## Background
A maker of rack servers needs a plug-in power supply that turns mains into 12 V. Two modules share each server's load, so that either can be changed while the server runs. The technician works behind the rack, among cords and in warm air, often with one hand. About 200,000 modules are needed a year. It is a mid-priced product: cost matters, but a server that goes down matters more.

## Goals
- 1100 W at 12 V, within 5 %, and 3 A of 12 V standby, continuously, from 100 to 240 V.
- Full output through a mains gap of 10 ms.
- Exchange without tools; release takes at most 25 N of thumb force.
- The module can't be drawn while its cord is plugged in, and a tug doesn't pull the cord out.
- The module's state can be seen from the aisle behind the rack.
- It survives a 150 N pull to the rear, even while locked.

## Constraints
- The bay is 86.6 mm wide and 40.7 mm high inside. Seen from the rear, its left wall has two locking slots 18 mm apart; its right wall has a stop edge. A keying peg 9 mm wide hangs from the roof at the front, 25.2 mm left of the middle.
- The server's connector takes a card edge 1.57 mm thick and 65.5 mm wide, its underside 4 mm above the bay floor. The connector's face lies 194 mm in from the stop edge; the card enters at least 6 mm.
- Nothing stands more than 50 mm behind the stop edge, cord and plug aside.
- Mass at most 1.2 kg.
- Air at 35 °C enters at the front and leaves at the rear, at most 25 K warmer. The server supplies no airflow.
- IEC 60320 C14 mains inlet; safety to IEC 62368-1; the case also earths to the bay.
- The maker builds power electronics. Final assembly is by hand with powered screwdrivers, and the soldered electronics must be testable before they enter the case.

**Design reasoning**

## What the numbers ask for

- **Output:** 1100 W / 12 V = 92 A.
- **Mains:** at about 91 % efficiency the loss is 110 W, so with 36 W of standby, 100 V mains gives 1246 / 100 = 12.5 A. IEC 60320 rates a C14 at 10 A, so the inlet must also carry the 15 A rating used in North America.
- **Air:** 110 W / (1.15 kg/m³ × 1005 J/kgK × 18 K) = 5.3 l/s. The 25 K limit needs 3.8 l/s.
- **Pull:** 150 N passes through handle and rear panel into the case. If the module is locked, it goes on through the latch into the bay.

I measure x rearward from the front face. The case is 196 long, 86 wide and 39 high, which leaves 0.3 mm a side in the bay.

## Filling a 40.7 mm bay

| Question | Taken | Alternative | Why it loses |
|---|---|---|---|
| Fan | 40 × 40 × 28, standing through floor and lid | 40 mm fan inside the sheet | 40 + 2 × 0.8 = 41.6 mm, too high for the bay |
| | | 30 mm fan inside the sheet | (30/40)² = 56 % of the face area |
| Control and standby circuits | two upright cards along the walls | flat on the main board | (44.8 + 94) × 30 = 4160 mm², 30 % of the board's 14,000 |
| Latch | one spring leaf against the wall | pivoted lever with a coil spring | only 2.35 mm is free between wall and insulation; three pieces instead of one |
| Case | open channel with a lid | closed tube, board slid in | rear wiring would be joined blind |

The fan occupies z 0.2 to 40.2. A ramp in the lid rises to 40.3 just ahead of it, so that the edge of the bay's roof can't catch the fan. The main board ends at x = 166, just before the fan, and an ear runs on to x = 178 beside it to take the mains wires.

Air enters through fifteen openings of 14.4 × 7. About 1480 mm² stays open, or 44 % of the front. At 5.3 l/s that is 3.6 m/s, a dynamic pressure of 7 Pa, small beside the fan's 900 Pa.

## The cord comes out first

The latch lies on the inlet's side of the case. Its leaf is staked to the wall at x = 131 and 146, and two barbs stand 2.5 mm out through slots. Their ramps, at about 19°, let the bay bend the leaf inward; their square backs then lock. A pressed bridge on the other wall meets the bay's stop edge.

To release, the thumb pushes an orange grip toward the handle. A fitted plug stands in that path. A plug 22 mm thick clears the grip by 0.1 mm. Even one only as wide as the inlet's 16.3 mm recess leaves 3 mm of the roughly 6 mm that the barbs need.

The handle stands between inlet and fan, close to two of the screws that hold the panel to floor and lid. A hook-and-loop strap round its bar ties the cord. The handle is clear polycarbonate, so a lamp in its foot lights the whole loop, which stands 34 mm behind the panel where cords hide it least.

## 92 A at one end, mains at the other

The output side sits at the front, next to the connector, and the mains side behind x = 54. Two copper links, 20 × 7 × 2, reinforce the board's planes. Each takes at most half the current: 46 A / 14 mm² = 3.3 A/mm². Two upright copper bars beside the rectifiers act chiefly as fins, and a gap pad takes more of that heat to the floor.

Component leads end 2 mm above the earthed floor, too close for mains. A 0.25 mm film folded round the board insulates them. The heat sinks are earthed and carry insulated power packages.

## Pieces at 200,000 a year

| Piece | Material | Process | What it asks of the shape |
|---|---|---|---|
| Base, cover, rear panel | galvanised steel DX51D, 0.8 | progressive die | one thickness, 0.8 bend radii except in the hem, reliefs beside tabs, drawn collars for threads |
| Latch, earthing spring | stainless 301, 0.7 and 0.4 | progressive die, tumbled | bend radii of 4 thicknesses or more |
| Grip | PC-ABS V0 | moulded over the latch | draft, a hole in the leaf to key it |
| Handle | polycarbonate | two-plate mould with a slide | 1° draft, flutes to thin the bars |
| Wrap, liner | polycarbonate V0 film, 0.25 | steel-rule die; wrap folded hot | plain outlines |
| Heat sinks | aluminium 6063-T6 | extruded, sawn, drilled, tapped | constant section, 1 mm fins |
| Bus bars, links | copper, tinned | blanked, tumbled | flat, rounded corners |
| Main board, two cards | FR4 | etched, soldered | bevelled card edge |

A collar gives 1.8 mm of M3 thread, 3.6 turns, where bare sheet gives 1.6.

**Bought:** fan, inlet, lamp, magnetics, capacitors, semiconductors, headers, standoffs, screws, washers, earth terminal, gap pad, lead sleeve and strap.

## From an open channel to a closed case

1. Flare the standoffs into the base and stake in the latch with its grip.
2. Solder and test the board with cards and heat sinks.
3. Lay in wrap and gap pad; lower the board and fix it with seven screws.
4. Fit handle, lamp, inlet and fan to the rear panel; lower it in and screw it.
5. Push on the mains wires, screw down the earth lead, and clip in the sleeve that takes the fan and lamp leads forward.
6. Fit the lid, with earthing spring and liner already in it, then the strap.

## Check against the brief

| Target | Verdict |
|---|---|
| Bay 86.6 × 40.7 | Met: 86 × 40.3. Barbs engage the slots, and the stop stays outside |
| Slots, peg, connector | Met: barb tips 18 apart; notch 9.5 wide; card 65.5 × 1.57, underside at 4, enters 6.7 mm of at least 6 |
| Reach behind the stop edge, 50 mm | Met: 44 mm, over the rolled strap |
| Mass 1.2 kg | Met: about 1.0 kg (bought parts 0.43, steel case about 0.32, the rest boards, sinks, copper and small parts) |
| Output, tolerance, standby, load sharing, change while running | To be tested |
| 10 ms gap | To be tested. ½ × 680 µF × (378² − 292²) = 19.6 J, or 16 ms at 1.2 kW |
| Exhaust at most 25 K warmer | To be tested with the fan in the full case |
| No tools | Met: one hand pushes the grip and draws the handle |
| Cord out first | Met with a 22 mm plug. To be tested with the narrowest ones: about half of the barbs' 2.5 mm still holds, less up to 0.6 mm of side play in the bay. If that slips, the barbs must be longer |
| Release at most 25 N | To be tested; estimated at 13 N |
| Cord secured against a tug | To be tested |
| State seen from the aisle | To be tested for brightness |
| 150 N pull | To be tested. The handle sees about 20 MPa, but the panel is less sure, and so is the latch leaf, which a locked pull pushes end-on: work out whether it buckles before the case's slots catch the barbs, 0.6 mm on |
| C14 inlet; electronics testable before the case | Board: met, tested with its cards and heat sinks in step 2. Inlet: a C14 with a 15 A rating, but below about 125 V the current passes IEC 60320's own 10 A, so its approval must be settled for each market |
| IEC 62368-1 | To be tested; spacings also depend on the board artwork |
| Earth to the bay | To be tested. The bows stand at 41.05, so the roof presses them 0.35 mm |
| Mid price | Not costed |
| Assembly by hand, powered screwdrivers | To be shown in a trial build; each screw has a straight way in |

The panel is the weak link in the pull. Each handle screw sits 5.8 mm from a flange: 75 N × 5.8 mm = 435 N·mm, on about 16 mm of 0.8 sheet less the 3.2 mm screw hole, gives 320 MPa if the edges hinge. That is above the usual yield of this steel. The flanges hold the edges and lower it; how far must be worked out before a pull test, and a backing plate added under the screw heads if it isn't enough.

I accept one trade-off. The grip travels about 6 mm before the barbs are flush, which is long for a thumb; it follows from bending one leaf instead of turning a lever. Two points stay open. The latch's notch in the rear panel lets some air short-circuit to the fan; if the exhaust then passes 25 K, the notch needs a shroud. And at 100 V the rectifier and boost stage put 4 + 13 + 18 = 35 W into one heat sink, which I estimate at about 90 °C; that is the first temperature to measure, and the sink must grow if its devices pass their ratings.

design.py (build123d, millimetres) builds the pieces and their assembly, and ends with product, the parts list, where each made piece names the folder of its shop programs. Its other words: bodies: what moves as one, the first standing still; joins: how the copies of a body hold; joints: a tree, each at 0 in the pose drawn; flexible: thin and springy; stops: copies that meet at the end of a range; cables: drawn only; order: each copy with the way it comes from, and how far; show: about six seconds of the product at work; set: formed after fitting; part_of: the larger machine; in_place: wound, tied or threaded where it sits; limbs: a latch, tab or flap that bends as part of its piece; yearly: how many are made in a year; spec: the ratings, loads, sizes and flows of such a product; tools: tool points with their payload. Part 1 of 2:

FILE: design.py
"""1100 W hot-swap server power supply: 100 to 240 V in, 12 V at 91.6 A and 12 V standby out."""
import math

from build123d import *


# Case: the card edge is at x = 0, the handle at x = LENGTH
LENGTH, WIDTH, HEIGHT = 196, 86, 39
T, BEND_R = 0.8, 0.8  # galvanised sheet and its inside radius
MID = HEIGHT / 2
SIDE = WIDTH / 2
INNER = SIDE - T
EDGE = INNER - 0.1  # edges of cover and panel between the walls
FLAT = INNER - T - BEND_R  # where their bends to the walls begin
BACK = LENGTH - T
RELIEF = 1
THREAD, COLLAR_H = 3, 1  # M3 in drawn collars, 3.6 turns or 0.6 diameters; the screws of case and board carry a locking patch
SINK_D, SINK_HOLE = 5.2, 4.1  # coined countersinks
HEM_W, HEM_R, HEM_L = 82, 0.65, 3.2
FRONT_SCREW_X, TAB_SCREW_Z, REAR_SCREW_X = 4.4, 33.5, 191.6
GRILLE_TABS = [(-1, 18.6, 28), (1, TAB_SCREW_Z, 36.4)]  # side, height of the screw, top of the tab
COVER_TABS = [(-1, 97.5), (1, 62.7), (1, 162)]  # side, x
TAB_W, TAB_L = 8, 9
PANEL_SCREWS_Z = [7.5, 30]
PANEL_SCREWS_Y = [-38.3, -6.2]
WALL_NOTCH_X, WALL_NOTCH_L, WALL_NOTCH_H = 161, 21, 2
WALL_HOLES = [(-1, 192.6, MID - 12), (-1, 192.6, MID + 12), (1, 174, 6)]  # side, x, z
WALL_HOLE_D = 2.4
STOP_X, STOP_L, STOP_W, STOP_H = 193, 9, 3.6, 1.5  # depth stop, a bridge whose sheared edge meets the bay; a strip of wall stays behind it

# Cover
GRILLE_Z = 10
VENT_W, VENT_H, VENT_PITCH, VENT_COUNT, VENT_Z, VENT_R = 14.4, 7, (16.1, 8.6), (5, 3), 24.3, 0.8
KEY_Y, KEY_W, KEY_L, KEY_H, KEY_WEB = -25.2, 9.5, 5.2, 2.7, 1.7  # notch that keys the module to its bay
BOWS_Y, BOW_WINDOW, BOW_WINDOW_W = [-12.6, -23.6], (153, 166.8), 7
RECESS_AT, RECESS_L, RECESS_W, RECESS_H = (151.5, 33), 10.4, 10, 0.8
LIP_X, LIP_W, LIP_RISE = 163.3, 35, 1.3  # ramp that leads the bay's roof over the fan
STRIP_END = 193

# Earthing spring: two bows stand through the cover and rub the bay's roof
BOW_T, BOW_X, BOW_W, BOW_HALF, BOW_ANGLE, BOW_R = 0.4, 159.3, 5.6, 5.4, 35, 4
BOW_TIP, BOW_ROOT, BOW_CORNER = 151, (176, 186), 0.5  # the tips are tucked under the cover, the root is spot-welded to it

# Fan, 40 x 40 x 28 with holes on a 32 square
FAN_Y, FAN_Z, FAN_S, FAN_T, FAN_PITCH = 18.5, 20.2, 40, 28, 32
FAN_FLANGE, FAN_POST, FAN_BORE, FAN_HUB, FAN_STRUT, FAN_BLADES = 5, 6.3, 37.6, 23, 6, 5
FAN_GAP, FAN_HOLE, FAN_SCREW, FAN_CLEAR = 0.5, 3.5, 4, 4.3
FAN_FRONT = BACK - FAN_T - FAN_GAP
GUARD_D, GUARD_FLATS, GUARD_HUB, GUARD_SPOKE, GUARD_R = 40, 36.8, 20, 1.8, 2.5
WASHER_D, WASHER_T = 8, 1.2  # squeezed from 1.5

# Inlet, IEC 60320 C14, on its side
INLET_Y, INLET_CUT, INLET_FLANGE, INLET_PROUD, INLET_DEPTH, INLET_TAB = -23.5, (20, 27.5), (24, 31), 3, 16, 7
INLET_PINS = [(-2, 7, 15), (-2, -7, 15), (2, 0, 18)]  # across, up, length: live, neutral, earth

# Latch
LEAF_T = 0.7
LEAF_R = 4 * LEAF_T  # hard strip needs wider bends
LEAF_Y = -INNER + LEAF_T / 2
LEAF_START, LEAF_ROOT, LEAF_TAPER, LEAF_W, NECK_W = 125, 150, (170, 182), 27, 10.6
JOG_X, GRIP_Y, TONGUE_END, TONGUE_HOLE = 202.4, -36, 223, (215, 4)
JOG_ANGLE = 75  # two square bends of this radius don't fit the step
STAKES_X, STAKE_D, STAKE_H = [131, 146], 3.8, 1.2  # the wall's collars, flared over the leaf
BARB_X, BARB_LAND, BARB_OUT = (184.8, 193.2), 0.9, 2.5
BARB_ANGLE = 65  # barbs this short can't be bent square, so their slots are wider
BARB_SLOT_X, BARB_SLOT_Z, BARB_SLOT = 189.2, 7.6, (10, 4.2)
LATCH_SWING, LATCH_PRELOAD = 6, 4  # degrees; the barbs go 1.5 under the wall's face
LATCH_STOP_Y = LEAF_Y + LEAF_T / 2 + (LENGTH - LEAF_ROOT) * math.tan(math.radians(LATCH_SWING))
GRIP_X, GRIP_H, GRIP_R = (207, 227.3), 16.5, 7
GRIP_OUT, GRIP_IN, GRIP_LEAD = 2.2, 1.4, (4, 1)  # either side of the tongue's middle; thin inside, so that a plug 22 thick passes and a thicker one rides up the lead-in
DISH_X, DISH_D, DISH_DEPTH, RIBS, RIB_PITCH = 219.3, 10, 0.6, [4, 6, 6.6, 6, 4], 1.4

# Handle, which is also the lamp's light guide
HANDLE_Y, HANDLE_W, HANDLE_L, HANDLE_H, HANDLE_BAR, HANDLE_R = -7, 7.4, 34, 33, 6.6, 5
HANDLE_SCREWS, PILOT_D = 12.5, 2.5
PILOT_DEPTH, LAMP_POCKET, LAMP_DEPTH = 10, (3.8, 18), 4
FLUTE_W, FLUTE_DEPTH = 2.6, 1.7  # flutes core out the bars
STRAP_W, STRAP_D, STRAP_Z = 12, 19, 15
DRAFT = 1

# Main board; the card edge is the maker's own, 1.57 thick
BOARD_T, BOARD_Z = 1.57, 4
BOARD_TOP = BOARD_Z + BOARD_T
BOARD_X, BOARD_HALF, BOARD_EAR = (1.5, 166), 39.5, (178, -37.5, -2.5)  # the ear reaches under the inlet
TONGUE_X, TONGUE_Y, SLOT_Y, SLOT_W, BEVEL, BEVEL_DEPTH = -9.5, (-34, 31.5), -15.5, 1.2, 20, 1.1
BOARD_SCREWS = [(6.2, 35.5), (6.2, -8), (42, -27), (73.5, 25.5), (109, 35), (117.3, -34.5), (172, -8)]
STANDOFF_D, CLEAR_D = 5.4, 3.2
EARTH_AT, EARTH_H, EARTH_THREAD, EARTH_MORE = (183.5, -8), 10, 4, 1.4  # its standoff is so much thicker
RING_T, RING_L, RING_TUBE, LOCK_T = 1.6, 14, 4.2, 0.9
BARRIER_X = 54  # mains side behind it, output side before it
FILM_T, WRAP_X, WRAP_R, WRAP_TOP, LINER_X = 0.25, (10, BOARD_X[1]), 0.5, 37.6, (6, 143)
WRAP_EAR, WRAP_HOLE, LINER_R = (BOARD_EAR[1] - 1, BOARD_EAR[0] + 1.4, BOARD_EAR[2] + 0.8), STANDOFF_D + 0.6, 2  # low y, end, high y
WRAP_HALF = BOARD_HALF + 0.1 + FILM_T / 2
WRAP_NOTCH_W, WRAP_NOTCH_Z = TAB_W + 2, HEIGHT - TAB_L - 1  # room for the cover's tabs and the tips of their screws
PAD_AT, PAD, PAD_PLAY = (33.5, -2.5), (12, 36), 0.5  # gap pad from the synchronous rectifiers to the floor, in a window of the wrap

# Insulated packages: width, thickness, thickness at the screw, height, height of the screw
TO220, TO3PF, GBU = (10.2, 4.7, 2.7, 16, 12.5), (15.5, 5.5, 3, 26.5, 22), (22, 3.5, 3.5, 18.5, 12.5)

# Heat sinks: extruded and earthed, the devices on their backs with thermal grease
SINK_L, SINK_SPINE, SINK_FLANGE, SINK_FIN, SINK_FINS, SINK_R = 50, 4.5, 4, 1, 8, 0.4
SINK_H = HEIGHT - T - RECESS_H - BOARD_TOP
DEVICE_LOW = SINK_H / 2 - TO220[4]
SINK_STEP = (2.5, 6)  # the packages overhang this step, which leaves 4 of creepage and more from leads and pads to the sink
SINK_TIPS, SINK_FEET, SINK_DEPTH = 38.8, [-18, 18], 5.2
PFC_W, BRIDGE_W = 17.8, 13.8
SINK_SCREW_IN = SINK_TIPS - RECESS_AT[1]  # from the fins' tips
PFC_SINK, BRIDGE_SINK = (139, SINK_TIPS - PFC_W, 0), (88.5, BRIDGE_W - SINK_TIPS, 180)  # x, y, angle
PFC_SEATS, BRIDGE_SEATS = [(-19.9, TO220), (-6.2, TO3PF), (13.5, GBU)], [(x, TO220) for x in (18, 6, -6, -18)]

# Sleeve that takes the fan's and the lamp's leads across the mains side, clipped into the bridge's heat sink
SLEEVE_X, SLEEVE_D, SLEEVE_WALL = (49, 149), 6, 0.5
CLIP_AT, CLIP_WALL, CLIP_MOUTH = (-3.2, SINK_H - 3.3), 1.2, 5
SLEEVE_Y, SLEEVE_Z = BRIDGE_SINK[1] - CLIP_AT[0], BOARD_TOP + CLIP_AT[1]

# Leads of the large parts: x, y, diameter
LEAD_OUT, LEAD_PLAY = 1.2, 0.3
LEAD_ROW = 2.6  # from the package's back
MOSFET_LEADS = [(-2.54, -LEAD_ROW, 0.9), (0, -LEAD_ROW - 4, 0.9), (2.54, -LEAD_ROW, 0.9)]
DIODE_LEADS = MOSFET_LEADS[::2]
BOOST_MOSFET_LEADS = [(5.45 * k, -3.3, 1.2) for k in (-1, 0, 1)]
RECTIFIER_LEADS = [(5.08 * (k - 1.5), -LEAD_ROW, 1.2) for k in range(4)]
TRANSFORMER_LEADS = [(14, y, 1.2) for y in (-5, 5)] + [(-14, y + step, 2.2) for y in (-10.7, 0, 10.7) for step in (-3.2, 0, 3.2)]
OUTPUT_CHOKE_LEADS = [(x, y, 2.2) for x in (8, -8) for y in (-3.5, 0, 3.5)]
BOOST_CHOKE_LEADS = [(-9, 4, 1.4), (9, -4, 1.4)]
FILTER_CHOKE_LEADS = [(x, y, 1.2) for x in (-7.5, 7.5) for y in (-5, 5)]
BULK_LEADS = [(-27, 5, 1), (-27, -5, 1)]
CAPACITOR_LEADS = [(0, 2.5, 0.6), (0, -2.5, 0.6)]

# Places of the large parts on the main board: x, y, angle
TRANSFORMER, OUTPUT_CHOKE = (BARRIER_X, 2, 0), (31.5, 26.5, 0)
CAPACITORS = [(x, y, -90) for x in (9, 20) for y in (10.5, -0.3, -18.6)]
BOOST_CHOKE, BULK, BULK_D, BULK_L = (94.5, 24.5, 0), (100, -2.5, 0), 30, 50
FILTER_CHOKES = [(139.5, -23, 90), (133, 1, -90)]
BUS_BARS, BUS_BAR, BUS_LEGS, BUS_LEG_W, BUS_R = [(36.3, 6.5, 90), (36.3, -11.5, 90)], (16, 27, 1.2), [-4, 4], 4, 0.6  # one on each bank of rectifiers
LINKS, LINK, LINK_R = [(13.6, 5.1, 0), (44.9, 19, 90)], (20, 7, 2), 1  # under the board: the return, and from the centre tap to the choke
LIVE_AT, NEUTRAL_AT, TAB_LEADS, TAB_H = (173.5, -34), (173.5, -16.5), [(-2.5, 0, 1.1), (2.5, 0, 1.1)], 20  # upright tabs for push-on receptacles
FAN_PLUG, LAMP_PLUG, PLUG_H = (42.7, -19.5), (33, -26), 6

# Upright cards along the walls, on right-angle headers
CARD_T, CARD_Y, CARD_H = 1.6, 38, 30
CONTROL_X, STANDBY_X = (3, 47.8), (11, 105)
CONTROL_PITCH, STANDBY_PITCH, HEADER_ROW, HEADER_OUT = 1.27, 2, 2.5, 3
CONTROL_PINS = [(CONTROL_PITCH * k, 0, 0.4) for k in range(32)]
STANDBY_PINS = [(STANDBY_PITCH * k, 0, 0.5) for k in (0, *range(3, 9))]
CONTROL_HEADER, STANDBY_HEADERS = 1.4, [2, 58]  # from the card's end
CONTROL_CARD = Plane((CONTROL_X[1], -CARD_Y, BOARD_TOP), (-1, 0, 0), (0, 1, 0)).location
STANDBY_CARD = Plane((STANDBY_X[0], CARD_Y, BOARD_TOP), (1, 0, 0), (0, -1, 0)).location

# Middle lines of the bent sections, corner by corner
BOW_Z, BOW_RISE = HEIGHT - T - BOW_T / 2, BOW_HALF * math.tan(math.radians(BOW_ANGLE))
ROOF = HEIGHT - T / 2
CHANNEL = [(-SIDE + T / 2, HEIGHT), (-SIDE + T / 2, T / 2), (SIDE - T / 2, T / 2), (SIDE - T / 2, HEIGHT)]
NOSE = [(LENGTH, ROOF), (T / 2, ROOF), (T / 2, GRILLE_Z)]
BOW = [(BOW_TIP, BOW_Z), (BOW_X - BOW_HALF, BOW_Z), (BOW_X, BOW_Z + BOW_RISE), (BOW_X + BOW_HALF, BOW_Z), (BOW_ROOT[1], BOW_Z)]
BOW_RADII = [4 * BOW_T, BOW_R, 4 * BOW_T]
LIP = [(LIP_X - 1, ROOF), (LIP_X, ROOF), (FAN_FRONT, ROOF + LIP_RISE)]
LEAF = [(LEAF_START, LEAF_Y), (JOG_X, LEAF_Y), (JOG_X + (GRIP_Y - LEAF_Y) / math.tan(math.radians(JOG_ANGLE)), GRIP_Y), (TONGUE_END, GRIP_Y)]
BARB_Z = NECK_W / 2 + (LEAF_R + LEAF_T / 2) * math.tan(math.radians(BARB_ANGLE / 2))
BARB_TIP = BARB_Z + (LEAF_Y + SIDE + BARB_OUT) / math.tan(math.radians(BARB_ANGLE))
BARBS = [(-SIDE - BARB_OUT, -BARB_TIP), (LEAF_Y, -BARB_Z), (LEAF_Y, BARB_Z), (-SIDE - BARB_OUT, BARB_TIP)]
WRAP = [(-WRAP_HALF, WRAP_TOP), (-WRAP_HALF, T + FILM_T / 2), (WRAP_HALF, T + FILM_T / 2), (WRAP_HALF, WRAP_TOP)]

UP, DOWN = (Align.CENTER, Align.CENTER, Align.MIN), (Align.CENTER, Align.CENTER, Align.MAX)


def facing(point, normal):
    """A place whose z axis is the normal."""
    return Plane(point, z_dir=normal).location


def on_wall(side, x, z, y=SIDE):
    return facing((x, side * y, z), (0, side, 0))


def under_floor(x, y):
    return facing((x, y, 0), (0, 0, -1))


def on_board(x, y, angle=0):
    return Location((x, y, BOARD_TOP), (0, 0, angle))


WALL_SCREWS = ([on_wall(side, FRONT_SCREW_X, z) for side, z, _ in GRILLE_TABS] + [on_wall(side, x, TAB_SCREW_Z) for side, x in COVER_TABS]
               + [on_wall(1, REAR_SCREW_X, z) for z in PANEL_SCREWS_Z])
ROOF_SCREWS = [Pos(REAR_SCREW_X, y, HEIGHT) for y in PANEL_SCREWS_Y]
FLOOR_SCREWS = [under_floor(REAR_SCREW_X, y) for y in PANEL_SCREWS_Y]
RECESS_SCREW = Pos(*RECESS_AT, HEIGHT - RECESS_H)
REAR = Plane.YZ.offset(LENGTH)
FAN_HOLES = [(FAN_Y + a * FAN_PITCH / 2, FAN_Z + b * FAN_PITCH / 2) for a in (-1, 1) for b in (-1, 1)]
HANDLE_HOLES = [(HANDLE_Y, MID + side * HANDLE_SCREWS) for side in (-1, 1)]
PFC_DEVICES = [on_board(*PFC_SINK) * Pos(x, 0) for x, _ in PFC_SEATS]  # diode, MOSFET, rectifier
BRIDGE_DEVICES = [on_board(*BRIDGE_SINK) * Pos(x, 0) for x, _ in BRIDGE_SEATS]
SINK_FOOT_SCREWS = [on_board(*sink) * facing((x, width - SINK_SCREW_IN, -BOARD_T), (0, 0, -1)) for sink, width in ((PFC_SINK, PFC_W), (BRIDGE_SINK, BRIDGE_W)) for x in SINK_FEET]
HEADERS = [(CONTROL_CARD * Pos(CONTROL_HEADER, 0), CONTROL_PINS)] + [(STANDBY_CARD * Pos(x, 0), STANDBY_PINS) for x in STANDBY_HEADERS]


def bent(points, radii=None, t=T):
    """Section of a bent strip, from its middle line and its inside radii."""
    with BuildSketch() as section:
        with BuildLine() as line:
            Polyline(points)
            for corner, radius in zip(points[1:-1], radii or [BEND_R] * len(points)):
                fillet(line.vertices().sort_by_distance(corner)[0], radius + t / 2)
        trace(line_width=t)
    return section.sketch


def make_countersink(more=0):
    """What a coined countersink takes from a sheet whose face is z = 0."""
    with BuildPart() as tool:
        Cone((SINK_HOLE + more) / 2, (SINK_D + more) / 2, (SINK_D - SINK_HOLE) / 2, align=DOWN)
        Cylinder((SINK_HOLE + more) / 2, T, align=DOWN)
    return tool.part


def make_emboss(length, width, height):
    """A mound with walls at 45 degrees and a flat top of length x width."""
    with BuildPart() as mound:
        with BuildSketch():
            RectangleRounded(length + 2 * height, width + 2 * height, 0.5 + height)
        extrude(amount=height, taper=45)
    return mound.part


def make_base(flared=True):
    with BuildPart() as base:
        with BuildSketch(Plane.YZ):
            add(bent(CHANNEL))
        extrude(amount=LENGTH)
        with BuildSketch(Plane.XZ):  # hem at the front of the floor
            with Locations((0, T + HEM_R)):
                Circle(T + HEM_R)
                Circle(HEM_R, mode=Mode.SUBTRACT)
            split(bisect_by=Plane.YZ, keep=Keep.BOTTOM)
            with Locations((HEM_L / 2, 1.5 * T + 2 * HEM_R)):
                Rectangle(HEM_L, T)
        extrude(amount=HEM_W / 2, both=True)
        with BuildSketch():
            with Locations((LENGTH, FAN_Y)):  # the fan stands through the floor
                RectangleRounded(2 * (LENGTH - FAN_FRONT), FAN_S + 2 * FAN_GAP, 0.5)
        extrude(amount=T, mode=Mode.SUBTRACT)
        with BuildSketch(Plane.XZ.offset(INNER)):
            with Locations((WALL_NOTCH_X, HEIGHT)):
                RectangleRounded(WALL_NOTCH_L, 2 * WALL_NOTCH_H, 0.5)
            with Locations((BARB_SLOT_X, MID - BARB_SLOT_Z), (BARB_SLOT_X, MID + BARB_SLOT_Z)):
                RectangleRounded(*BARB_SLOT, 0.4)
        extrude(amount=T, mode=Mode.SUBTRACT)
        with Locations(*[on_wall(*hole) for hole in WALL_HOLES]):
            Cylinder(WALL_HOLE_D / 2, T, align=DOWN, mode=Mode.SUBTRACT)
        with Locations(*WALL_SCREWS, *FLOOR_SCREWS, *[under_floor(*at) for at in BOARD_SCREWS]):
            add(make_countersink(), mode=Mode.SUBTRACT)
        with Locations(under_floor(*EARTH_AT)):
            add(make_countersink(EARTH_MORE), mode=Mode.SUBTRACT)
        for y, mode in ((SIDE, Mode.ADD), (INNER, Mode.SUBTRACT)):
            with BuildSketch(Plane((STOP_X, y, MID), (0, 0, -1), (1, 0, 0))):
                Trapezoid(STOP_L, STOP_H, 45, align=(Align.CENTER, Align.MIN))
            extrude(amount=STOP_W / 2, both=True, mode=mode)
        with Locations(*[facing((x, -INNER, MID), (0, 1, 0)) for x in STAKES_X]):
            Cylinder((STAKE_D + T) / 2, LEAF_T if flared else STAKE_H, align=UP)
            if flared:
                with Locations((0, 0, LEAF_T)):
                    Cylinder(STAKE_D / 2 + 0.75, (STAKE_H - LEAF_T) / 2, align=UP)
            Cylinder(STAKE_D / 2, 2 * STAKE_H, mode=Mode.SUBTRACT)
    return base.part

def make_cover():
    with BuildPart() as cover:
        with BuildSketch(Plane.XZ):
            add(bent(NOSE))
        extrude(amount=EDGE, both=True)
        with BuildSketch(Plane.XY.offset(HEIGHT)):
            with Locations((LENGTH, FAN_Y)):
                Rectangle(2 * (LENGTH - FAN_FRONT), FAN_S + 2 * FAN_GAP)
            with Locations((LENGTH, SIDE)):
                Rectangle(2 * (LENGTH - STRIP_END), FAN_S)
            with Locations((LIP[0][0], FAN_Y)):
                Rectangle(FAN_T, LIP_W + 2 * RELIEF, align=(Align.MIN, Align.CENTER))
            with Locations(*[(sum(BOW_WINDOW) / 2, y) for y in BOWS_Y]):
                RectangleRounded(BOW_WINDOW[1] - BOW_WINDOW[0], BOW_WINDOW_W, 0.5)
            with Locations(*[(x, side * INNER) for side, x in COVER_TABS]):
                Rectangle(TAB_W + 2 * RELIEF, 2 * (INNER - FLAT + T / 2))
            with Locations((0, KEY_Y)):
                RectangleRounded(2 * KEY_L, KEY_W, 0.5)
        extrude(amount=-KEY_H, mode=Mode.SUBTRACT)
        with BuildSketch(Plane.YZ):
            with Locations((0, VENT_Z)), GridLocations(*VENT_PITCH, *VENT_COUNT):
                RectangleRounded(VENT_W, VENT_H, VENT_R)
            with Locations((KEY_Y, HEIGHT)):
                RectangleRounded(KEY_W + 2 * KEY_WEB, 2 * (KEY_H + KEY_WEB), VENT_R, mode=Mode.SUBTRACT)
            for side, _, top in GRILLE_TABS:
                with Locations((side * INNER, top + RELIEF)):
                    Rectangle(2 * (INNER - FLAT + T / 2), HEIGHT, align=(Align.CENTER, Align.MAX))
        extrude(amount=T, mode=Mode.SUBTRACT)
        for side, _, top in GRILLE_TABS:
            with BuildSketch(Plane.XY.offset(GRILLE_Z)):
                add(bent([(T / 2, side * (FLAT - T / 2)), (T / 2, side * (INNER - T / 2)), (TAB_L, side * (INNER - T / 2))]))
            extrude(amount=top - GRILLE_Z)
        for side, x in COVER_TABS:
            with BuildSketch(Plane.YZ.offset(x)):
                add(bent([(side * (FLAT - T / 2), ROOF), (side * (INNER - T / 2), ROOF), (side * (INNER - T / 2), HEIGHT - TAB_L)]))
            extrude(amount=TAB_W / 2, both=True)
        with BuildSketch(Plane.XZ.offset(-FAN_Y)):
            add(bent(LIP))
        extrude(amount=LIP_W / 2, both=True)
        for z, mode in ((HEIGHT - T, Mode.ADD), (HEIGHT, Mode.SUBTRACT)):
            with Locations(Location((*RECESS_AT, z), (180, 0, 0))):
                add(make_emboss(RECESS_L, RECESS_W, RECESS_H), mode=mode)
        with Locations(*ROOF_SCREWS, RECESS_SCREW):
            add(make_countersink(), mode=Mode.SUBTRACT)
        with Locations(*[screw * Pos(0, 0, -T) for screw in WALL_SCREWS[:-2]]):
            Cylinder((THREAD + T) / 2, T + COLLAR_H, align=DOWN)
            Cylinder(THREAD / 2, T + COLLAR_H, align=DOWN, mode=Mode.SUBTRACT)
    return cover.part


def make_earthing_spring():
    with BuildPart() as spring:
        with BuildSketch(*[Plane.XZ.offset(-y) for y in BOWS_Y]):
            add(bent(BOW, BOW_RADII, BOW_T))
        extrude(amount=BOW_W / 2, both=True)
        with Locations((sum(BOW_ROOT) / 2, sum(BOWS_Y) / 2, BOW_Z)):
            Box(BOW_ROOT[1] - BOW_ROOT[0], BOWS_Y[0] - BOWS_Y[1], BOW_T)
        fillet(spring.edges().filter_by(Axis.Z), BOW_CORNER)
    return spring.part


FLANGE_L, FLANGE_Y, FLANGE_Z = 8, (-INNER + LEAF_T + 0.3, FAN_Y - FAN_S / 2 - 1.3), (2.8, 36)  # the panel's flanges
LATCH_WINDOW = NECK_W + 1.4


def panel_face():
    """The flat of the rear panel between its bends, in y and z."""
    with BuildSketch() as face:
        with Locations((FLANGE_Y[0], MID)):
            Rectangle(FLANGE_Y[1] - FLANGE_Y[0] + 2, HEIGHT - 2 * (2 * T + BEND_R), align=(Align.MIN, Align.CENTER))
        with Locations((FLAT, FLANGE_Z[0])):
            Rectangle(FAN_S / 2, FLANGE_Z[1] - FLANGE_Z[0], align=(Align.MAX, Align.MIN))
        with Locations((FAN_Y, FAN_Z)):
            RectangleRounded(FAN_S, FAN_S, 0.8)
        with BuildSketch(mode=Mode.PRIVATE) as guard:
            Circle(GUARD_D / 2)
            Rectangle(GUARD_FLATS, GUARD_FLATS, mode=Mode.INTERSECT)
            Circle(GUARD_HUB / 2, mode=Mode.SUBTRACT)
            for angle in (45, -45):
                Rectangle(2 * FAN_S, GUARD_SPOKE, rotation=angle, mode=Mode.SUBTRACT)
            fillet(guard.vertices(), GUARD_R)
        with Locations((FAN_Y, FAN_Z)):
            add(guard.sketch, mode=Mode.SUBTRACT)
        with Locations((INLET_Y, MID)):
            RectangleRounded(*INLET_CUT, 1, mode=Mode.SUBTRACT)
        with Locations((LATCH_STOP_Y, MID)):
            Rectangle(FLANGE_L, LATCH_WINDOW, align=(Align.MAX, Align.CENTER), mode=Mode.SUBTRACT)
        with Locations(*FAN_HOLES):
            Circle(FAN_CLEAR / 2, mode=Mode.SUBTRACT)
        with Locations(*HANDLE_HOLES, (HANDLE_Y, MID)):
            Circle(CLEAR_D / 2, mode=Mode.SUBTRACT)
    return face.sketch


def make_panel():
    middle, tip = LENGTH - T / 2, LENGTH - FLANGE_L
    with BuildPart() as panel:
        with BuildSketch(REAR):
            add(panel_face())
        extrude(amount=-T)
        with BuildSketch(Plane.XZ.offset(-FLANGE_Y[0])):
            for z in (1.5 * T, HEIGHT - 1.5 * T):
                add(bent([(middle, z + math.copysign(T + BEND_R, MID - z)), (middle, z), (tip, z)]))
        extrude(amount=FLANGE_Y[0] - FLANGE_Y[1])
        with BuildSketch(Plane.XY.offset(FLANGE_Z[0])):
            add(bent([(middle, FLAT - T / 2), (middle, INNER - T / 2), (tip, INNER - T / 2)]))
        extrude(amount=FLANGE_Z[1] - FLANGE_Z[0])
        with Locations(*[screw * Pos(0, 0, -T) for screw in WALL_SCREWS[-2:] + ROOF_SCREWS + FLOOR_SCREWS]):
            Cylinder((THREAD + T) / 2, T + COLLAR_H, align=DOWN)
            Cylinder(THREAD / 2, T + COLLAR_H, align=DOWN, mode=Mode.SUBTRACT)
    return panel.part


LEAF_OUTLINE = [(LEAF_START, LEAF_W / 2), (LEAF_TAPER[0], LEAF_W / 2), (LEAF_TAPER[1], NECK_W / 2), (TONGUE_END, NECK_W / 2)]
BARB_OUTLINE = [(BARB_X[0], -INNER + T), (BARB_X[0], -SIDE + 0.1), (BARB_X[1] - BARB_LAND, -SIDE - BARB_OUT), (BARB_X[1], -SIDE - BARB_OUT), (BARB_X[1], -INNER + T)]
STAKE_HOLE = STAKE_D + T + 0.1


def make_latch():
    with BuildPart() as barbs:
        with BuildSketch(Plane.YZ.offset(BARB_X[0])):
            add(bent(BARBS, [LEAF_R] * 2, LEAF_T))
        extrude(amount=BARB_X[1] - BARB_X[0])
        with BuildSketch():
            Polygon(*BARB_OUTLINE, align=None)
        extrude(amount=LEAF_W, both=True, mode=Mode.INTERSECT)
    with BuildPart() as latch:
        with BuildSketch():
            add(bent(LEAF, [LEAF_R] * 2, LEAF_T))
        extrude(amount=LEAF_W, both=True)
        with BuildSketch(Plane.XZ):
            Polygon(*[(x, -z) for x, z in LEAF_OUTLINE], *LEAF_OUTLINE[::-1], align=None)
            with Locations(*[(x, 0) for x in STAKES_X]):
                Circle(STAKE_HOLE / 2, mode=Mode.SUBTRACT)
            with Locations((TONGUE_HOLE[0], 0)):  # keys the grip
                Circle(TONGUE_HOLE[1] / 2, mode=Mode.SUBTRACT)
        extrude(amount=SIDE, mode=Mode.INTERSECT)
        add(barbs.part)
    return latch.part


def make_grip(solid=False):
    middle = Plane.XZ.offset(-GRIP_Y)
    ball = (DISH_D**2 / 4 + DISH_DEPTH**2) / (2 * DISH_DEPTH)
    with BuildPart() as grip:
        with BuildSketch(middle) as outline:
            with Locations((GRIP_X[0], 0)):
                Rectangle(GRIP_X[1] - GRIP_X[0], GRIP_H, align=(Align.MIN, Align.CENTER))
            fillet(outline.vertices().group_by(Axis.X)[-1], GRIP_R)
            fillet(outline.vertices().group_by(Axis.X)[0], 1)
        extrude(amount=GRIP_OUT, taper=DRAFT)
        extrude(middle * outline.sketch_local, amount=-GRIP_IN, taper=DRAFT)
        fillet(grip.edges().group_by(Axis.Y)[0] + grip.edges().group_by(Axis.Y)[-1], 0.7)
        with BuildSketch(Plane.XY.shift_origin((GRIP_X[1], GRIP_Y + GRIP_IN, 0))):
            Polygon((0, 0), (-GRIP_LEAD[0], 0), (0, -GRIP_LEAD[1]), align=None)
        extrude(amount=GRIP_H, both=True, mode=Mode.SUBTRACT)
        with Locations((DISH_X, GRIP_Y - GRIP_OUT + DISH_DEPTH - ball, 0)):
            Sphere(ball, mode=Mode.SUBTRACT)
        with BuildSketch(middle.offset(GRIP_OUT - DISH_DEPTH - 0.1)):
            for k, length in enumerate(RIBS):
                with Locations((DISH_X + (k - 2) * RIB_PITCH, 0)):
                    SlotOverall(length, 0.9, rotation=90)
        extrude(amount=DISH_DEPTH, taper=10)
        if not solid:
            add(make_latch(), mode=Mode.SUBTRACT)
    return grip.part


def make_handle_cores():
    """The hollows in the handle's foot: two screw holes and the lamp's pocket."""
    with BuildPart() as cores:
        with BuildSketch(Plane.YZ):
            with Locations((0, -HANDLE_SCREWS), (0, HANDLE_SCREWS)):
                Circle(PILOT_D / 2 + 0.05)
        extrude(amount=PILOT_DEPTH, taper=DRAFT * 0.6)
        with BuildSketch(Plane.YZ):
            SlotOverall(*LAMP_POCKET[::-1], rotation=90)
        extrude(amount=LAMP_DEPTH, taper=DRAFT)
    return cores.part


def make_handle():
    with BuildPart() as handle:
        with BuildSketch(Plane.XZ) as outline:
            Rectangle(2 * HANDLE_L, HANDLE_H)
            fillet(outline.vertices().group_by(Axis.X)[-1], HANDLE_R)
            with Locations((HANDLE_L / 2, 0)):
                RectangleRounded(HANDLE_L - 2 * HANDLE_BAR, HANDLE_H - 2 * HANDLE_BAR, 2.2, mode=Mode.SUBTRACT)
        extrude(amount=HANDLE_W / 2, both=True, taper=DRAFT)
        split(bisect_by=Plane.YZ)
        sides = handle.edges().group_by(Axis.Y)
        fillet((sides[0] + sides[-1]).filter_by(lambda edge: edge.center().X > 1), 0.8)
        run, rise = HANDLE_L - HANDLE_BAR / 2, (HANDLE_H - HANDLE_BAR) / 2
        for side in (-1, 1):
            with BuildSketch(Plane((0, side * HANDLE_W / 2, 0), (1, 0, 0), (0, -side, 0))):
                add(bent([(PILOT_DEPTH + 1, rise), (run, rise), (run, -rise), (PILOT_DEPTH + 1, -rise)], [1.5] * 2, FLUTE_W))
            extrude(amount=FLUTE_DEPTH, taper=5 * DRAFT, mode=Mode.SUBTRACT)
        add(make_handle_cores(), mode=Mode.SUBTRACT)
    return handle.part


def make_wrap():
    with BuildPart() as wrap:
        with BuildSketch(Plane.YZ.offset(WRAP_X[0])):
            add(bent(WRAP, [WRAP_R] * 2, FILM_T))
        extrude(amount=WRAP_X[1] - WRAP_X[0])
        with BuildSketch(Plane.XY.offset(T)):
            with Locations((WRAP_X[1], WRAP_EAR[0])):
                Rectangle(WRAP_EAR[1] - WRAP_X[1], WRAP_EAR[2] - WRAP_EAR[0], align=Align.MIN)
        extrude(amount=FILM_T)
        with Locations(*[(x, y, T) for x, y in BOARD_SCREWS[2:]]):
            Cylinder(WRAP_HOLE / 2, FILM_T, align=UP, mode=Mode.SUBTRACT)
        with Locations((*PAD_AT, T)):
            Box(*[size + 2 * PAD_PLAY for size in PAD], FILM_T, align=UP, mode=Mode.SUBTRACT)
        with Locations(*[(x, side * WRAP_HALF, WRAP_NOTCH_Z) for side, x in COVER_TABS]):
            Box(WRAP_NOTCH_W, 2 * FILM_T, HEIGHT, align=UP, mode=Mode.SUBTRACT)
    return wrap.part


def make_liner():
    with BuildPart() as liner:
        with BuildSketch():
            RectangleRounded(LINER_X[1] - LINER_X[0], 2 * BOARD_HALF, LINER_R)
        extrude(amount=FILM_T)
    return liner.part


def sink_section(width, clip=False):
    gap = (SINK_H - 2 * SINK_FLANGE - SINK_FINS * SINK_FIN) / (SINK_FINS + 1)
    with BuildSketch() as section:
        Rectangle(width, SINK_H, align=Align.MIN)
        Rectangle(*SINK_STEP, align=Align.MIN, mode=Mode.SUBTRACT)
        with Locations((width, SINK_H / 2)), GridLocations(0, gap + SINK_FIN, 1, SINK_FINS + 1):
            Rectangle(2 * (width - SINK_SPINE), gap, mode=Mode.SUBTRACT)
        fillet(section.vertices().filter_by(lambda v: v.X > 0 or v.Y < SINK_H / 2), SINK_R)
        if clip:
            with Locations(CLIP_AT):
                Circle(SLEEVE_D / 2 + CLIP_WALL)
                Circle(SLEEVE_D / 2 + 0.05, mode=Mode.SUBTRACT)
                Rectangle(CLIP_MOUTH, SLEEVE_D, align=(Align.CENTER, Align.MIN), mode=Mode.SUBTRACT)
            with Locations((0, SINK_H)):
                Rectangle(width * 2, SLEEVE_D, align=(Align.CENTER, Align.MIN), mode=Mode.SUBTRACT)
    return section.sketch


def sink_holes(width, seats, top=()):
    """Mouth, direction and depth of a heat sink's M3 holes."""
    y = width - SINK_SCREW_IN
    return ([((x, 0, DEVICE_LOW + package[4]), (0, 1, 0), SINK_DEPTH) for x, package in seats] + [((x, y, 0), (0, 0, 1), SINK_FLANGE) for x in SINK_FEET]
            + [((x, y, SINK_H), (0, 0, -1), SINK_FLANGE) for x in top])


PFC_SINK_HOLES, BRIDGE_SINK_HOLES = sink_holes(PFC_W, PFC_SEATS, [RECESS_AT[0] - PFC_SINK[0]]), sink_holes(BRIDGE_W, BRIDGE_SEATS)


def make_sink(section, holes):
    with BuildPart() as sink:
        with BuildSketch(Plane.YZ):
            add(section)
        extrude(amount=SINK_L / 2, both=True)
        for mouth, way, depth in holes:
            with Locations(facing(mouth, way)):
                Cylinder(THREAD / 2, depth + 1, align=UP, mode=Mode.SUBTRACT)
    return sink.part


def make_pfc_sink():
    return make_sink(sink_section(PFC_W), PFC_SINK_HOLES)


def make_bridge_sink():
    return make_sink(sink_section(BRIDGE_W, clip=True), BRIDGE_SINK_HOLES)


def make_bus_bar():
    """Joins the drains of one bank of synchronous rectifiers, and is their cooling fin."""
    with BuildPart() as bar:
        with BuildSketch() as outline:
            Rectangle(*BUS_BAR[:2], align=(Align.CENTER, Align.MIN))
            with Locations(*[(x, 0) for x in BUS_LEGS]):
                Rectangle(BUS_LEG_W, BOARD_T + LEAD_OUT, align=(Align.CENTER, Align.MAX))
            fillet(outline.vertices(), BUS_R)
        extrude(amount=BUS_BAR[2])
    return bar.part


def make_link():
    """Soldered flat on the board's copper, along the output current."""
    with BuildPart() as link:
        with BuildSketch():
            RectangleRounded(*LINK[:2], LINK_R)
        extrude(amount=LINK[2])
    return link.part


# Every part that stands through the main board as a piece of its own: place and leads
HEADER_FOOT = Plane((0, 0, CARD_T + HEADER_OUT), (1, 0, 0), (0, 1, 0)).location
LEADED = ([(on_board(*TRANSFORMER), TRANSFORMER_LEADS), (on_board(*OUTPUT_CHOKE), OUTPUT_CHOKE_LEADS), (on_board(*BOOST_CHOKE), BOOST_CHOKE_LEADS), (on_board(*BULK), BULK_LEADS)]
          + [(on_board(*at), FILTER_CHOKE_LEADS) for at in FILTER_CHOKES] + [(on_board(*at), CAPACITOR_LEADS) for at in CAPACITORS]
          + list(zip(PFC_DEVICES, (DIODE_LEADS, BOOST_MOSFET_LEADS, RECTIFIER_LEADS))) + [(at, MOSFET_LEADS) for at in BRIDGE_DEVICES]
          + [(at * HEADER_FOOT, pins) for at, pins in HEADERS] + [(on_board(*at), TAB_LEADS) for at in (LIVE_AT, NEUTRAL_AT)])
BUS_SLOT = (BUS_LEG_W + BUS_BAR[2] + 0.6, BUS_BAR[2] + LEAD_PLAY)

def board_outline():
    (front, rear), (ear, low, high) = BOARD_X, BOARD_EAR
    with BuildSketch() as outline:
        Polygon((TONGUE_X, TONGUE_Y[0] + 1), (TONGUE_X + 1, TONGUE_Y[0]), (front, TONGUE_Y[0]), (front, -BOARD_HALF), (rear, -BOARD_HALF), (rear + BOARD_HALF + low, low), (ear, low), (ear, high), (rear, high),
                (rear, BOARD_HALF), (front, BOARD_HALF), (front, TONGUE_Y[1]), (TONGUE_X + 1, TONGUE_Y[1]), (TONGUE_X, TONGUE_Y[1] - 1), align=None)
        fillet(outline.vertices().filter_by(lambda v: v.X > 0), 1)
        with Locations((TONGUE_X, SLOT_Y)):
            SlotOverall(-2 * TONGUE_X, SLOT_W, mode=Mode.SUBTRACT)
    return outline.sketch


def make_main_board():
    drop = BEVEL_DEPTH * math.tan(math.radians(BEVEL))
    with BuildPart() as board:
        with BuildSketch():
            add(board_outline())
            with Locations(*BOARD_SCREWS, *[tuple(screw.position)[:2] for screw in SINK_FOOT_SCREWS]):
                Circle(CLEAR_D / 2, mode=Mode.SUBTRACT)
            for place, leads in LEADED:
                for d in {lead[2] for lead in leads}:
                    with Locations(*[tuple((place * Pos(x, y)).position)[:2] for x, y, size in leads if size == d]):
                        Circle((d + LEAD_PLAY) / 2, mode=Mode.SUBTRACT)
            with Locations(*[(x, y + leg) for x, y, _ in BUS_BARS for leg in BUS_LEGS]):
                SlotOverall(*BUS_SLOT, rotation=90, mode=Mode.SUBTRACT)
        extrude(amount=BOARD_T)
        with BuildSketch(Plane.XZ):
            Polygon((TONGUE_X, 0), (TONGUE_X + BEVEL_DEPTH, 0), (TONGUE_X, drop), align=None)
            Polygon((TONGUE_X, BOARD_T), (TONGUE_X, BOARD_T - drop), (TONGUE_X + BEVEL_DEPTH, BOARD_T), align=None)
        extrude(amount=SIDE, both=True, mode=Mode.SUBTRACT)
    return board.part


def card_outline(span):
    with BuildSketch() as outline:
        RectangleRounded(span[1] - span[0], CARD_H, 1, align=Align.MIN)
    return outline.sketch


def make_card(span, headers, pins):
    with BuildPart() as card:
        with BuildSketch():
            add(card_outline(span))
            with Locations(*[(first + x, HEADER_ROW) for first in headers for x, _, _ in pins]):
                Circle((pins[0][2] + LEAD_PLAY) / 2, mode=Mode.SUBTRACT)
        extrude(amount=CARD_T)
    return card.part


def make_control_card():
    return make_card(CONTROL_X, [CONTROL_HEADER], CONTROL_PINS)


def make_standby_card():
    return make_card(STANDBY_X, STANDBY_HEADERS, STANDBY_PINS)


# Bought parts

def make_pan_screw(length, d=THREAD, head=5.6, height=2.4):
    with BuildPart() as screw:
        Cylinder(head / 2, height, align=UP)
        fillet(screw.edges().sort_by(Axis.Z)[-1], 1.3)
        Cylinder(d / 2, length, align=DOWN)
        chamfer(screw.edges().sort_by(Axis.Z)[0], 0.3)
        with BuildSketch(Plane.XZ, Plane.YZ):
            Polygon((-0.3 * head, height), (-0.4, 0.8), (0.4, 0.8), (0.3 * head, height), align=None)
        extrude(amount=0.35, both=True, mode=Mode.SUBTRACT)
    return screw.part


def make_flat_screw(length):
    """M3 with an undercut countersunk head, for thin sheet."""
    depth = (SINK_D - SINK_HOLE) / 2
    with BuildPart() as screw:
        Cone(SINK_HOLE / 2, SINK_D / 2, depth, align=DOWN)
        Cylinder(THREAD / 2, length, align=DOWN)
        chamfer(screw.edges().sort_by(Axis.Z)[0], 0.3)
        with BuildSketch(Plane.XZ, Plane.YZ):
            Polygon((-1.5, 0), (-0.4, -1.3), (0.4, -1.3), (1.5, 0), align=None)
        extrude(amount=0.3, both=True, mode=Mode.SUBTRACT)
    return screw.part


def make_standoff(height, d=THREAD, more=0):
    """Its spigot is flared into the floor's countersink; the serrations under its shoulder are left off"""
    with BuildPart() as standoff:
        with Locations(under_floor(0, 0)):
            add(make_countersink(more))
        with Locations((0, 0, T)):
            Cylinder((STANDOFF_D + more) / 2, height - T, align=UP)
        Hole(d / 2)
    return standoff.part


def make_washer(outer, bore, thick):
    with BuildPart() as washer:
        Cylinder(outer / 2, thick, align=UP)
        Hole(bore / 2)
    return washer.part


def make_fan_frame():
    """The outlet face lies on z = 0."""
    with BuildPart() as frame:
        with BuildSketch():
            RectangleRounded(FAN_S, FAN_S, 2.5)
        extrude(amount=-FAN_T)
        with BuildSketch(Plane.XY.offset(-FAN_FLANGE)):
            for angle in (0, 90):
                Rectangle(FAN_S - 2 * FAN_POST, FAN_S, rotation=angle)
            Circle(FAN_S / 2 - 0.1, mode=Mode.SUBTRACT)
        extrude(amount=2 * FAN_FLANGE - FAN_T, mode=Mode.SUBTRACT)
        Hole(FAN_BORE / 2)
        with BuildSketch():
            Circle(FAN_HUB / 2)
            for angle in (45, -45):
                Rectangle(FAN_BORE + 1, 1.4, rotation=angle)
        extrude(amount=-FAN_STRUT)
        with GridLocations(FAN_PITCH, FAN_PITCH, 2, 2):
            Hole(FAN_HOLE / 2, FAN_T)
    return frame.part


def make_fan_rotor():
    top, depth = -FAN_STRUT - 0.4, FAN_T - FAN_STRUT - 1.4
    with BuildPart() as rotor:
        with BuildSketch(mode=Mode.PRIVATE) as blades:
            with PolarLocations(FAN_HUB / 2 - 1, FAN_BLADES):
                Rectangle((FAN_BORE - FAN_HUB) / 2 + 0.4, 1.6, align=(Align.MIN, Align.CENTER))
        for blade in blades.faces():
            add(Solid.extrude_linear_with_rotation(blade, (0, 0, 0), (0, 0, 2 - depth), 60).moved(Pos(0, 0, top - 1)))
        with Locations((0, 0, top)):
            Cylinder(FAN_HUB / 2, depth, align=DOWN)
    return rotor.part


def make_inlet():
    """IEC 60320 C14: recess 24.25 x 16.3, pins 2 x 4. The flange's back lies on z = 0."""
    floor = INLET_PROUD - 17.5
    with BuildPart() as inlet:
        with BuildSketch():
            RectangleRounded(*INLET_FLANGE, 2)
        extrude(amount=INLET_PROUD)
        with BuildSketch():
            RectangleRounded(INLET_CUT[0] - 0.3, INLET_CUT[1] - 0.3, 1.3)
        extrude(amount=-INLET_DEPTH)
        with BuildSketch(Plane.XY.offset(floor)) as recess:
            Rectangle(16.3, 24.25)
            chamfer(recess.vertices().group_by(Axis.X)[-1], 4.8)
            fillet(recess.vertices(), 1.5)
        extrude(amount=INLET_DEPTH + INLET_PROUD, mode=Mode.SUBTRACT)
        for x, y, length in INLET_PINS:
            with Locations((x, y, floor - 1)):
                Box(4, 2, length, align=UP)
            with Locations((x, y, -INLET_DEPTH)):
                Box(4.8, 0.8, INLET_TAB, align=DOWN)
        with BuildSketch(Plane.YZ):  # snaps
            for side in (-1, 1):
                edge = INLET_CUT[1] / 2
                Polygon((side * (edge - 0.5), -T - 0.05), (side * (edge + 0.5), -T - 0.05), (side * (edge - 0.5), -T - 6), align=None)
        extrude(amount=4, both=True)
    return inlet.part


def make_lamp():
    with BuildPart() as lamp:
        Cylinder(1.5, 5.2, align=UP)
        fillet(lamp.edges().sort_by(Axis.Z)[-1], 1.4)
        Cylinder(1.9, 1, align=UP)
        with GridLocations(2.5, 0, 2, 1):
            Box(0.5, 0.5, 4, align=DOWN)
    return lamp.part


def make_strap():
    """Tape wound round the handle's bar, whose middle is the origin."""
    with BuildPart() as strap:
        with Locations((-1, 0)):
            Cylinder(STRAP_D / 2, STRAP_W, align=UP)
        fillet(strap.edges().filter_by(GeomType.CIRCLE), 1)
        with BuildSketch(Plane.XY, Plane.XY.offset(STRAP_W - 1)):  # gaps between the turns
            with Locations((-0.6, 0)):
                for r in (STRAP_D / 2 - 1.7, STRAP_D / 2 - 3.3):
                    Circle(r)
                    Circle(r - 0.3, mode=Mode.SUBTRACT)
        extrude(amount=1, mode=Mode.SUBTRACT)
        Box(HANDLE_BAR, HANDLE_W, STRAP_W, align=UP, mode=Mode.SUBTRACT)
    return strap.part


def make_ring_terminal():
    with BuildPart() as terminal:
        with BuildSketch():
            Circle(4)
            Rectangle(RING_L / 2 + 1, RING_TUBE - 1, align=(Align.MIN, Align.CENTER))
            Circle(2.15, mode=Mode.SUBTRACT)
        extrude(amount=RING_T)
        with BuildSketch(Plane.YZ.offset(RING_L / 2)):
            with Locations((0, RING_TUBE / 2)):
                Circle(RING_TUBE / 2)
                Circle(1.3, mode=Mode.SUBTRACT)
        extrude(amount=RING_L / 2)
    return terminal.part


def with_leads(body, leads, top):
    """The body with its leads, from the height top down through the board."""
    with BuildPart() as part:
        add(body)
        for x, y, d in leads:
            with Locations((x, y, top)):
                Cylinder(d / 2, top + BOARD_T + LEAD_OUT, align=DOWN)
    return part.part


def make_choke(outer, width, turns, wire, leads):
    depth = outer / 3.2
    with BuildPart() as choke:
        with BuildSketch(Plane.XY):
            with Locations(((outer - depth) / 2, 0)):
                RectangleRounded(depth - wire, width - wire, 1.5)
        revolve(axis=Axis.Y)
        with BuildSketch(*[Plane.XY.rotated((0, 90 + 360 * k / turns, 0)) for k in range(turns)]):
            with Locations(((outer - depth) / 2, 0)):
                RectangleRounded(depth, width, 2.5)
        extrude(amount=wire / 2, both=True)
        with Locations((0, 0, 0.5 - outer / 2)):
            Box(outer - 4, width, 2)
    return with_leads(Pos(0, 0, outer / 2 + 0.5) * choke.part, leads, 1)


def make_transformer():
    with BuildPart() as transformer:
        Box(33, 33, 2.5, align=UP)
        with Locations((0, 0, 2.5)):
            Box(22, 33, 27, align=UP)
        with Locations((0, 0, 7)):
            Cylinder(15.5, 18, align=UP)
    return with_leads(transformer.part, TRANSFORMER_LEADS, 1)


def make_capacitor():
    with BuildPart() as can:
        Cylinder(5, 25, align=UP)
        fillet(can.edges().filter_by(GeomType.CIRCLE), 0.6)
    return with_leads(can.part, CAPACITOR_LEADS, 1)


def make_bulk_capacitor():
    with BuildPart() as can:
        with Locations((0, 0, BULK_D / 2)):
            Cylinder(BULK_D / 2, BULK_L, rotation=(0, 90, 0))
        fillet(can.edges().filter_by(GeomType.CIRCLE), 1)
        with Locations(*[(x + 1, y, BULK_D / 2) for x, y, _ in BULK_LEADS]):
            Box(3.2, 1.2, 1.2)
    return with_leads(can.part, BULK_LEADS, BULK_D / 2)


def make_device(package, leads):
    """An insulated power package; its back lies on y = 0. A middle lead may be formed forward."""
    width, thick, tab, height, screw = package
    with BuildPart() as device:
        with Locations((0, 0, DEVICE_LOW)):
            Box(width, thick, screw - 3.5, align=(Align.CENTER, Align.MAX, Align.MIN))
            Box(width, tab, height, align=(Align.CENTER, Align.MAX, Align.MIN))
        with Locations(facing((0, 0, DEVICE_LOW + screw), (0, 1, 0))):
            Hole(CLEAR_D / 2, thick)
        for x, y, d in leads:
            if y < -thick:
                with Locations((x, d / 2 - LEAD_ROW, DEVICE_LOW + 0.2)):
                    Box(d + 0.2, d + 0.1 - LEAD_ROW - y, 0.8, align=(Align.CENTER, Align.MAX, Align.MAX))
    return with_leads(device.part, leads, DEVICE_LOW + 0.1)


def make_header(pins, pitch):
    """In the card's coordinates: pins through the card, bent down through the main board; pins and plastic strip are one body"""
    last, _, pin = pins[-1]
    with BuildPart() as header:
        with Locations((last / 2, HEADER_ROW, CARD_T)):
            Box(last + pitch, 2, 2, align=UP)
        with BuildSketch(*[Plane.YZ.offset(x) for x, _, _ in pins]):
            add(bent([(HEADER_ROW, -1), (HEADER_ROW, CARD_T + HEADER_OUT), (-BOARD_T - LEAD_OUT, CARD_T + HEADER_OUT)], [0.2], pin))
        extrude(amount=pin / 2, both=True)
    return header.part


def make_gap_pad():
    """As squeezed between floor and board."""
    with BuildPart() as pad:
        Box(*PAD, BOARD_Z - T, align=UP)
    return pad.part


if __name__ == "__main__":
    flat_screw, screw_5, screw_8, tapping = make_flat_screw(3), make_pan_screw(5), make_pan_screw(8), make_pan_screw(9.5, 2.9)
    standoff, washer = make_standoff(BOARD_Z), make_washer(WASHER_D, FAN_CLEAR, WASHER_T)
    fan_screw = make_pan_screw(10, FAN_SCREW, 6.6, 2.6)
    mosfet, capacitor, standby_header = make_device(TO220, MOSFET_LEADS), make_capacitor(), make_header(STANDBY_PINS, STANDBY_PITCH)
    bus_bar, link = make_bus_bar(), make_link()
    filter_choke = make_choke(22, 13, 14, 1.2, FILTER_CHOKE_LEADS)
    fan = REAR.location * Pos(FAN_Y, FAN_Z, -T)
    device_screws = [at * facing((0, -package[2], DEVICE_LOW + package[4]), (0, -1, 0)) for at, (_, package) in zip(PFC_DEVICES + BRIDGE_DEVICES, PFC_SEATS + BRIDGE_SEATS)]
    assembly = Compound(children=[
        make_base(),  # Base-1
        make_cover(),  # Cover-1
        make_earthing_spring(),  # Earthing spring-1
        make_panel(),  # Rear panel-1
        Pos(0, 0, MID) * make_latch(),  # Latch-1
        Pos(0, 0, MID) * make_grip(),  # Grip-1
        Pos(LENGTH, HANDLE_Y, MID) * make_handle(),  # Handle-1
        Pos(LENGTH + HANDLE_L - HANDLE_BAR / 2, HANDLE_Y, STRAP_Z) * make_strap(),  # Cord strap-1
        make_wrap(),  # Wrap-1
        Pos(sum(LINER_X) / 2, 0, HEIGHT - T - FILM_T) * make_liner(),  # Liner-1
        Pos(*PAD_AT, T) * make_gap_pad(),  # Gap pad-1
        facing((SLEEVE_X[0], SLEEVE_Y, SLEEVE_Z), (1, 0, 0)) * make_washer(SLEEVE_D, SLEEVE_D - 2 * SLEEVE_WALL, SLEEVE_X[1] - SLEEVE_X[0]),  # Lead sleeve-1
        fan * make_fan_frame(),  # Fan frame-1
        fan * make_fan_rotor(),  # Fan rotor-1
        REAR.location * Pos(INLET_Y, MID) * make_inlet(),  # Inlet-1
        REAR.location * Pos(HANDLE_Y, MID, -T - 1) * make_lamp(),  # Status LED-1
        Pos(0, 0, BOARD_Z) * make_main_board(),  # Main board-1
        CONTROL_CARD * make_control_card(),  # Control card-1
        STANDBY_CARD * make_standby_card(),  # Standby card-1
        HEADERS[0][0] * make_header(CONTROL_PINS, CONTROL_PITCH),  # Control header-1
        *[at * standby_header for at, _ in HEADERS[1:]],  # Standby header
        on_board(*PFC_SINK) * make_pfc_sink(),  # PFC heat sink-1
        on_board(*BRIDGE_SINK) * make_bridge_sink(),  # Bridge heat sink-1
        *[on_board(*at) * Rot(90, 0, 0) * Pos(0, 0, -BUS_BAR[2] / 2) * bus_bar for at in BUS_BARS],  # Bus bar
        *[on_board(*at) * Pos(0, 0, -BOARD_T - LINK[2]) * link for at in LINKS],  # Bus link
        PFC_DEVICES[0] * make_device(TO220, DIODE_LEADS),  # Boost diode-1
        PFC_DEVICES[1] * make_device(TO3PF, BOOST_MOSFET_LEADS),  # Boost MOSFET-1
        PFC_DEVICES[2] * make_device(GBU, RECTIFIER_LEADS),  # Rectifier-1
        *[at * mosfet for at in BRIDGE_DEVICES],  # Bridge MOSFET
        on_board(*TRANSFORMER) * make_transformer(),  # Transformer-1
        on_board(*OUTPUT_CHOKE) * make_choke(27, 12, 12, 2.2, OUTPUT_CHOKE_LEADS),  # Output choke-1
        on_board(*BOOST_CHOKE) * make_choke(30, 15, 18, 1.4, BOOST_CHOKE_LEADS),  # Boost choke-1
        *[on_board(*at) * filter_choke for at in FILTER_CHOKES],  # Filter choke
        on_board(*BULK) * make_bulk_capacitor(),  # Bulk capacitor-1
        *[on_board(*at) * capacitor for at in CAPACITORS],  # Output capacitor
        *[Pos(*at) * standoff for at in BOARD_SCREWS],  # Standoff
        Pos(*EARTH_AT) * make_standoff(EARTH_H, EARTH_THREAD, EARTH_MORE),  # Earth standoff-1
        Location((*EARTH_AT, EARTH_H), (0, 0, 180)) * make_ring_terminal(),  # Earth terminal-1
        Pos(*EARTH_AT, EARTH_H + RING_T) * make_washer(7.6, 4.1, LOCK_T),  # Earth washer-1
        Pos(*EARTH_AT, EARTH_H + RING_T + LOCK_T) * make_pan_screw(8, EARTH_THREAD, 8, 3.1),  # Earth screw-1
        *[on_board(*at) * screw_5 for at in BOARD_SCREWS],  # Board screw
        *[at * screw_5 for at in SINK_FOOT_SCREWS],  # Sink screw
        *[at * screw_8 for at in device_screws],  # Device screw
        *[at * flat_screw for at in WALL_SCREWS + ROOF_SCREWS + FLOOR_SCREWS],  # Case screw
        RECESS_SCREW * make_flat_screw(5),  # Recess screw-1
        *[REAR.location * Pos(*at) * washer for at in FAN_HOLES],  # Fan washer
        *[REAR.location * Pos(*at, WASHER_T) * fan_screw for at in FAN_HOLES],  # Fan screw
        *[facing((BACK, *at), (-1, 0, 0)) * tapping for at in HANDLE_HOLES],  # Handle screw
    ])

STEEL = {"material": "galvanised steel DX51D", "finish": "zinc steel"}
FAN = {"bought": "axial fan 40 x 40 x 28, 12 V 18 W 30 CFM 900 Pa, four-wire PWM", "material": "PBT-GF30 V0"}


def copies(name, count):
    return [f"{name}-{k + 1}" for k in range(count)]


def thread(male, d, start, end, pitch=0.5):
    return [{"male": male, "d": d, "pitch": pitch, "from": [0, 0, start], "to": [0, 0, end]}]


def put(names, way, travel=45):
    return {"put": names, "from": list(way), "travel": travel}


def cable(d, finish, *points):
    return {"d": d, "finish": finish, "through": [["case", list(at), list(way)] for at, way in points]}
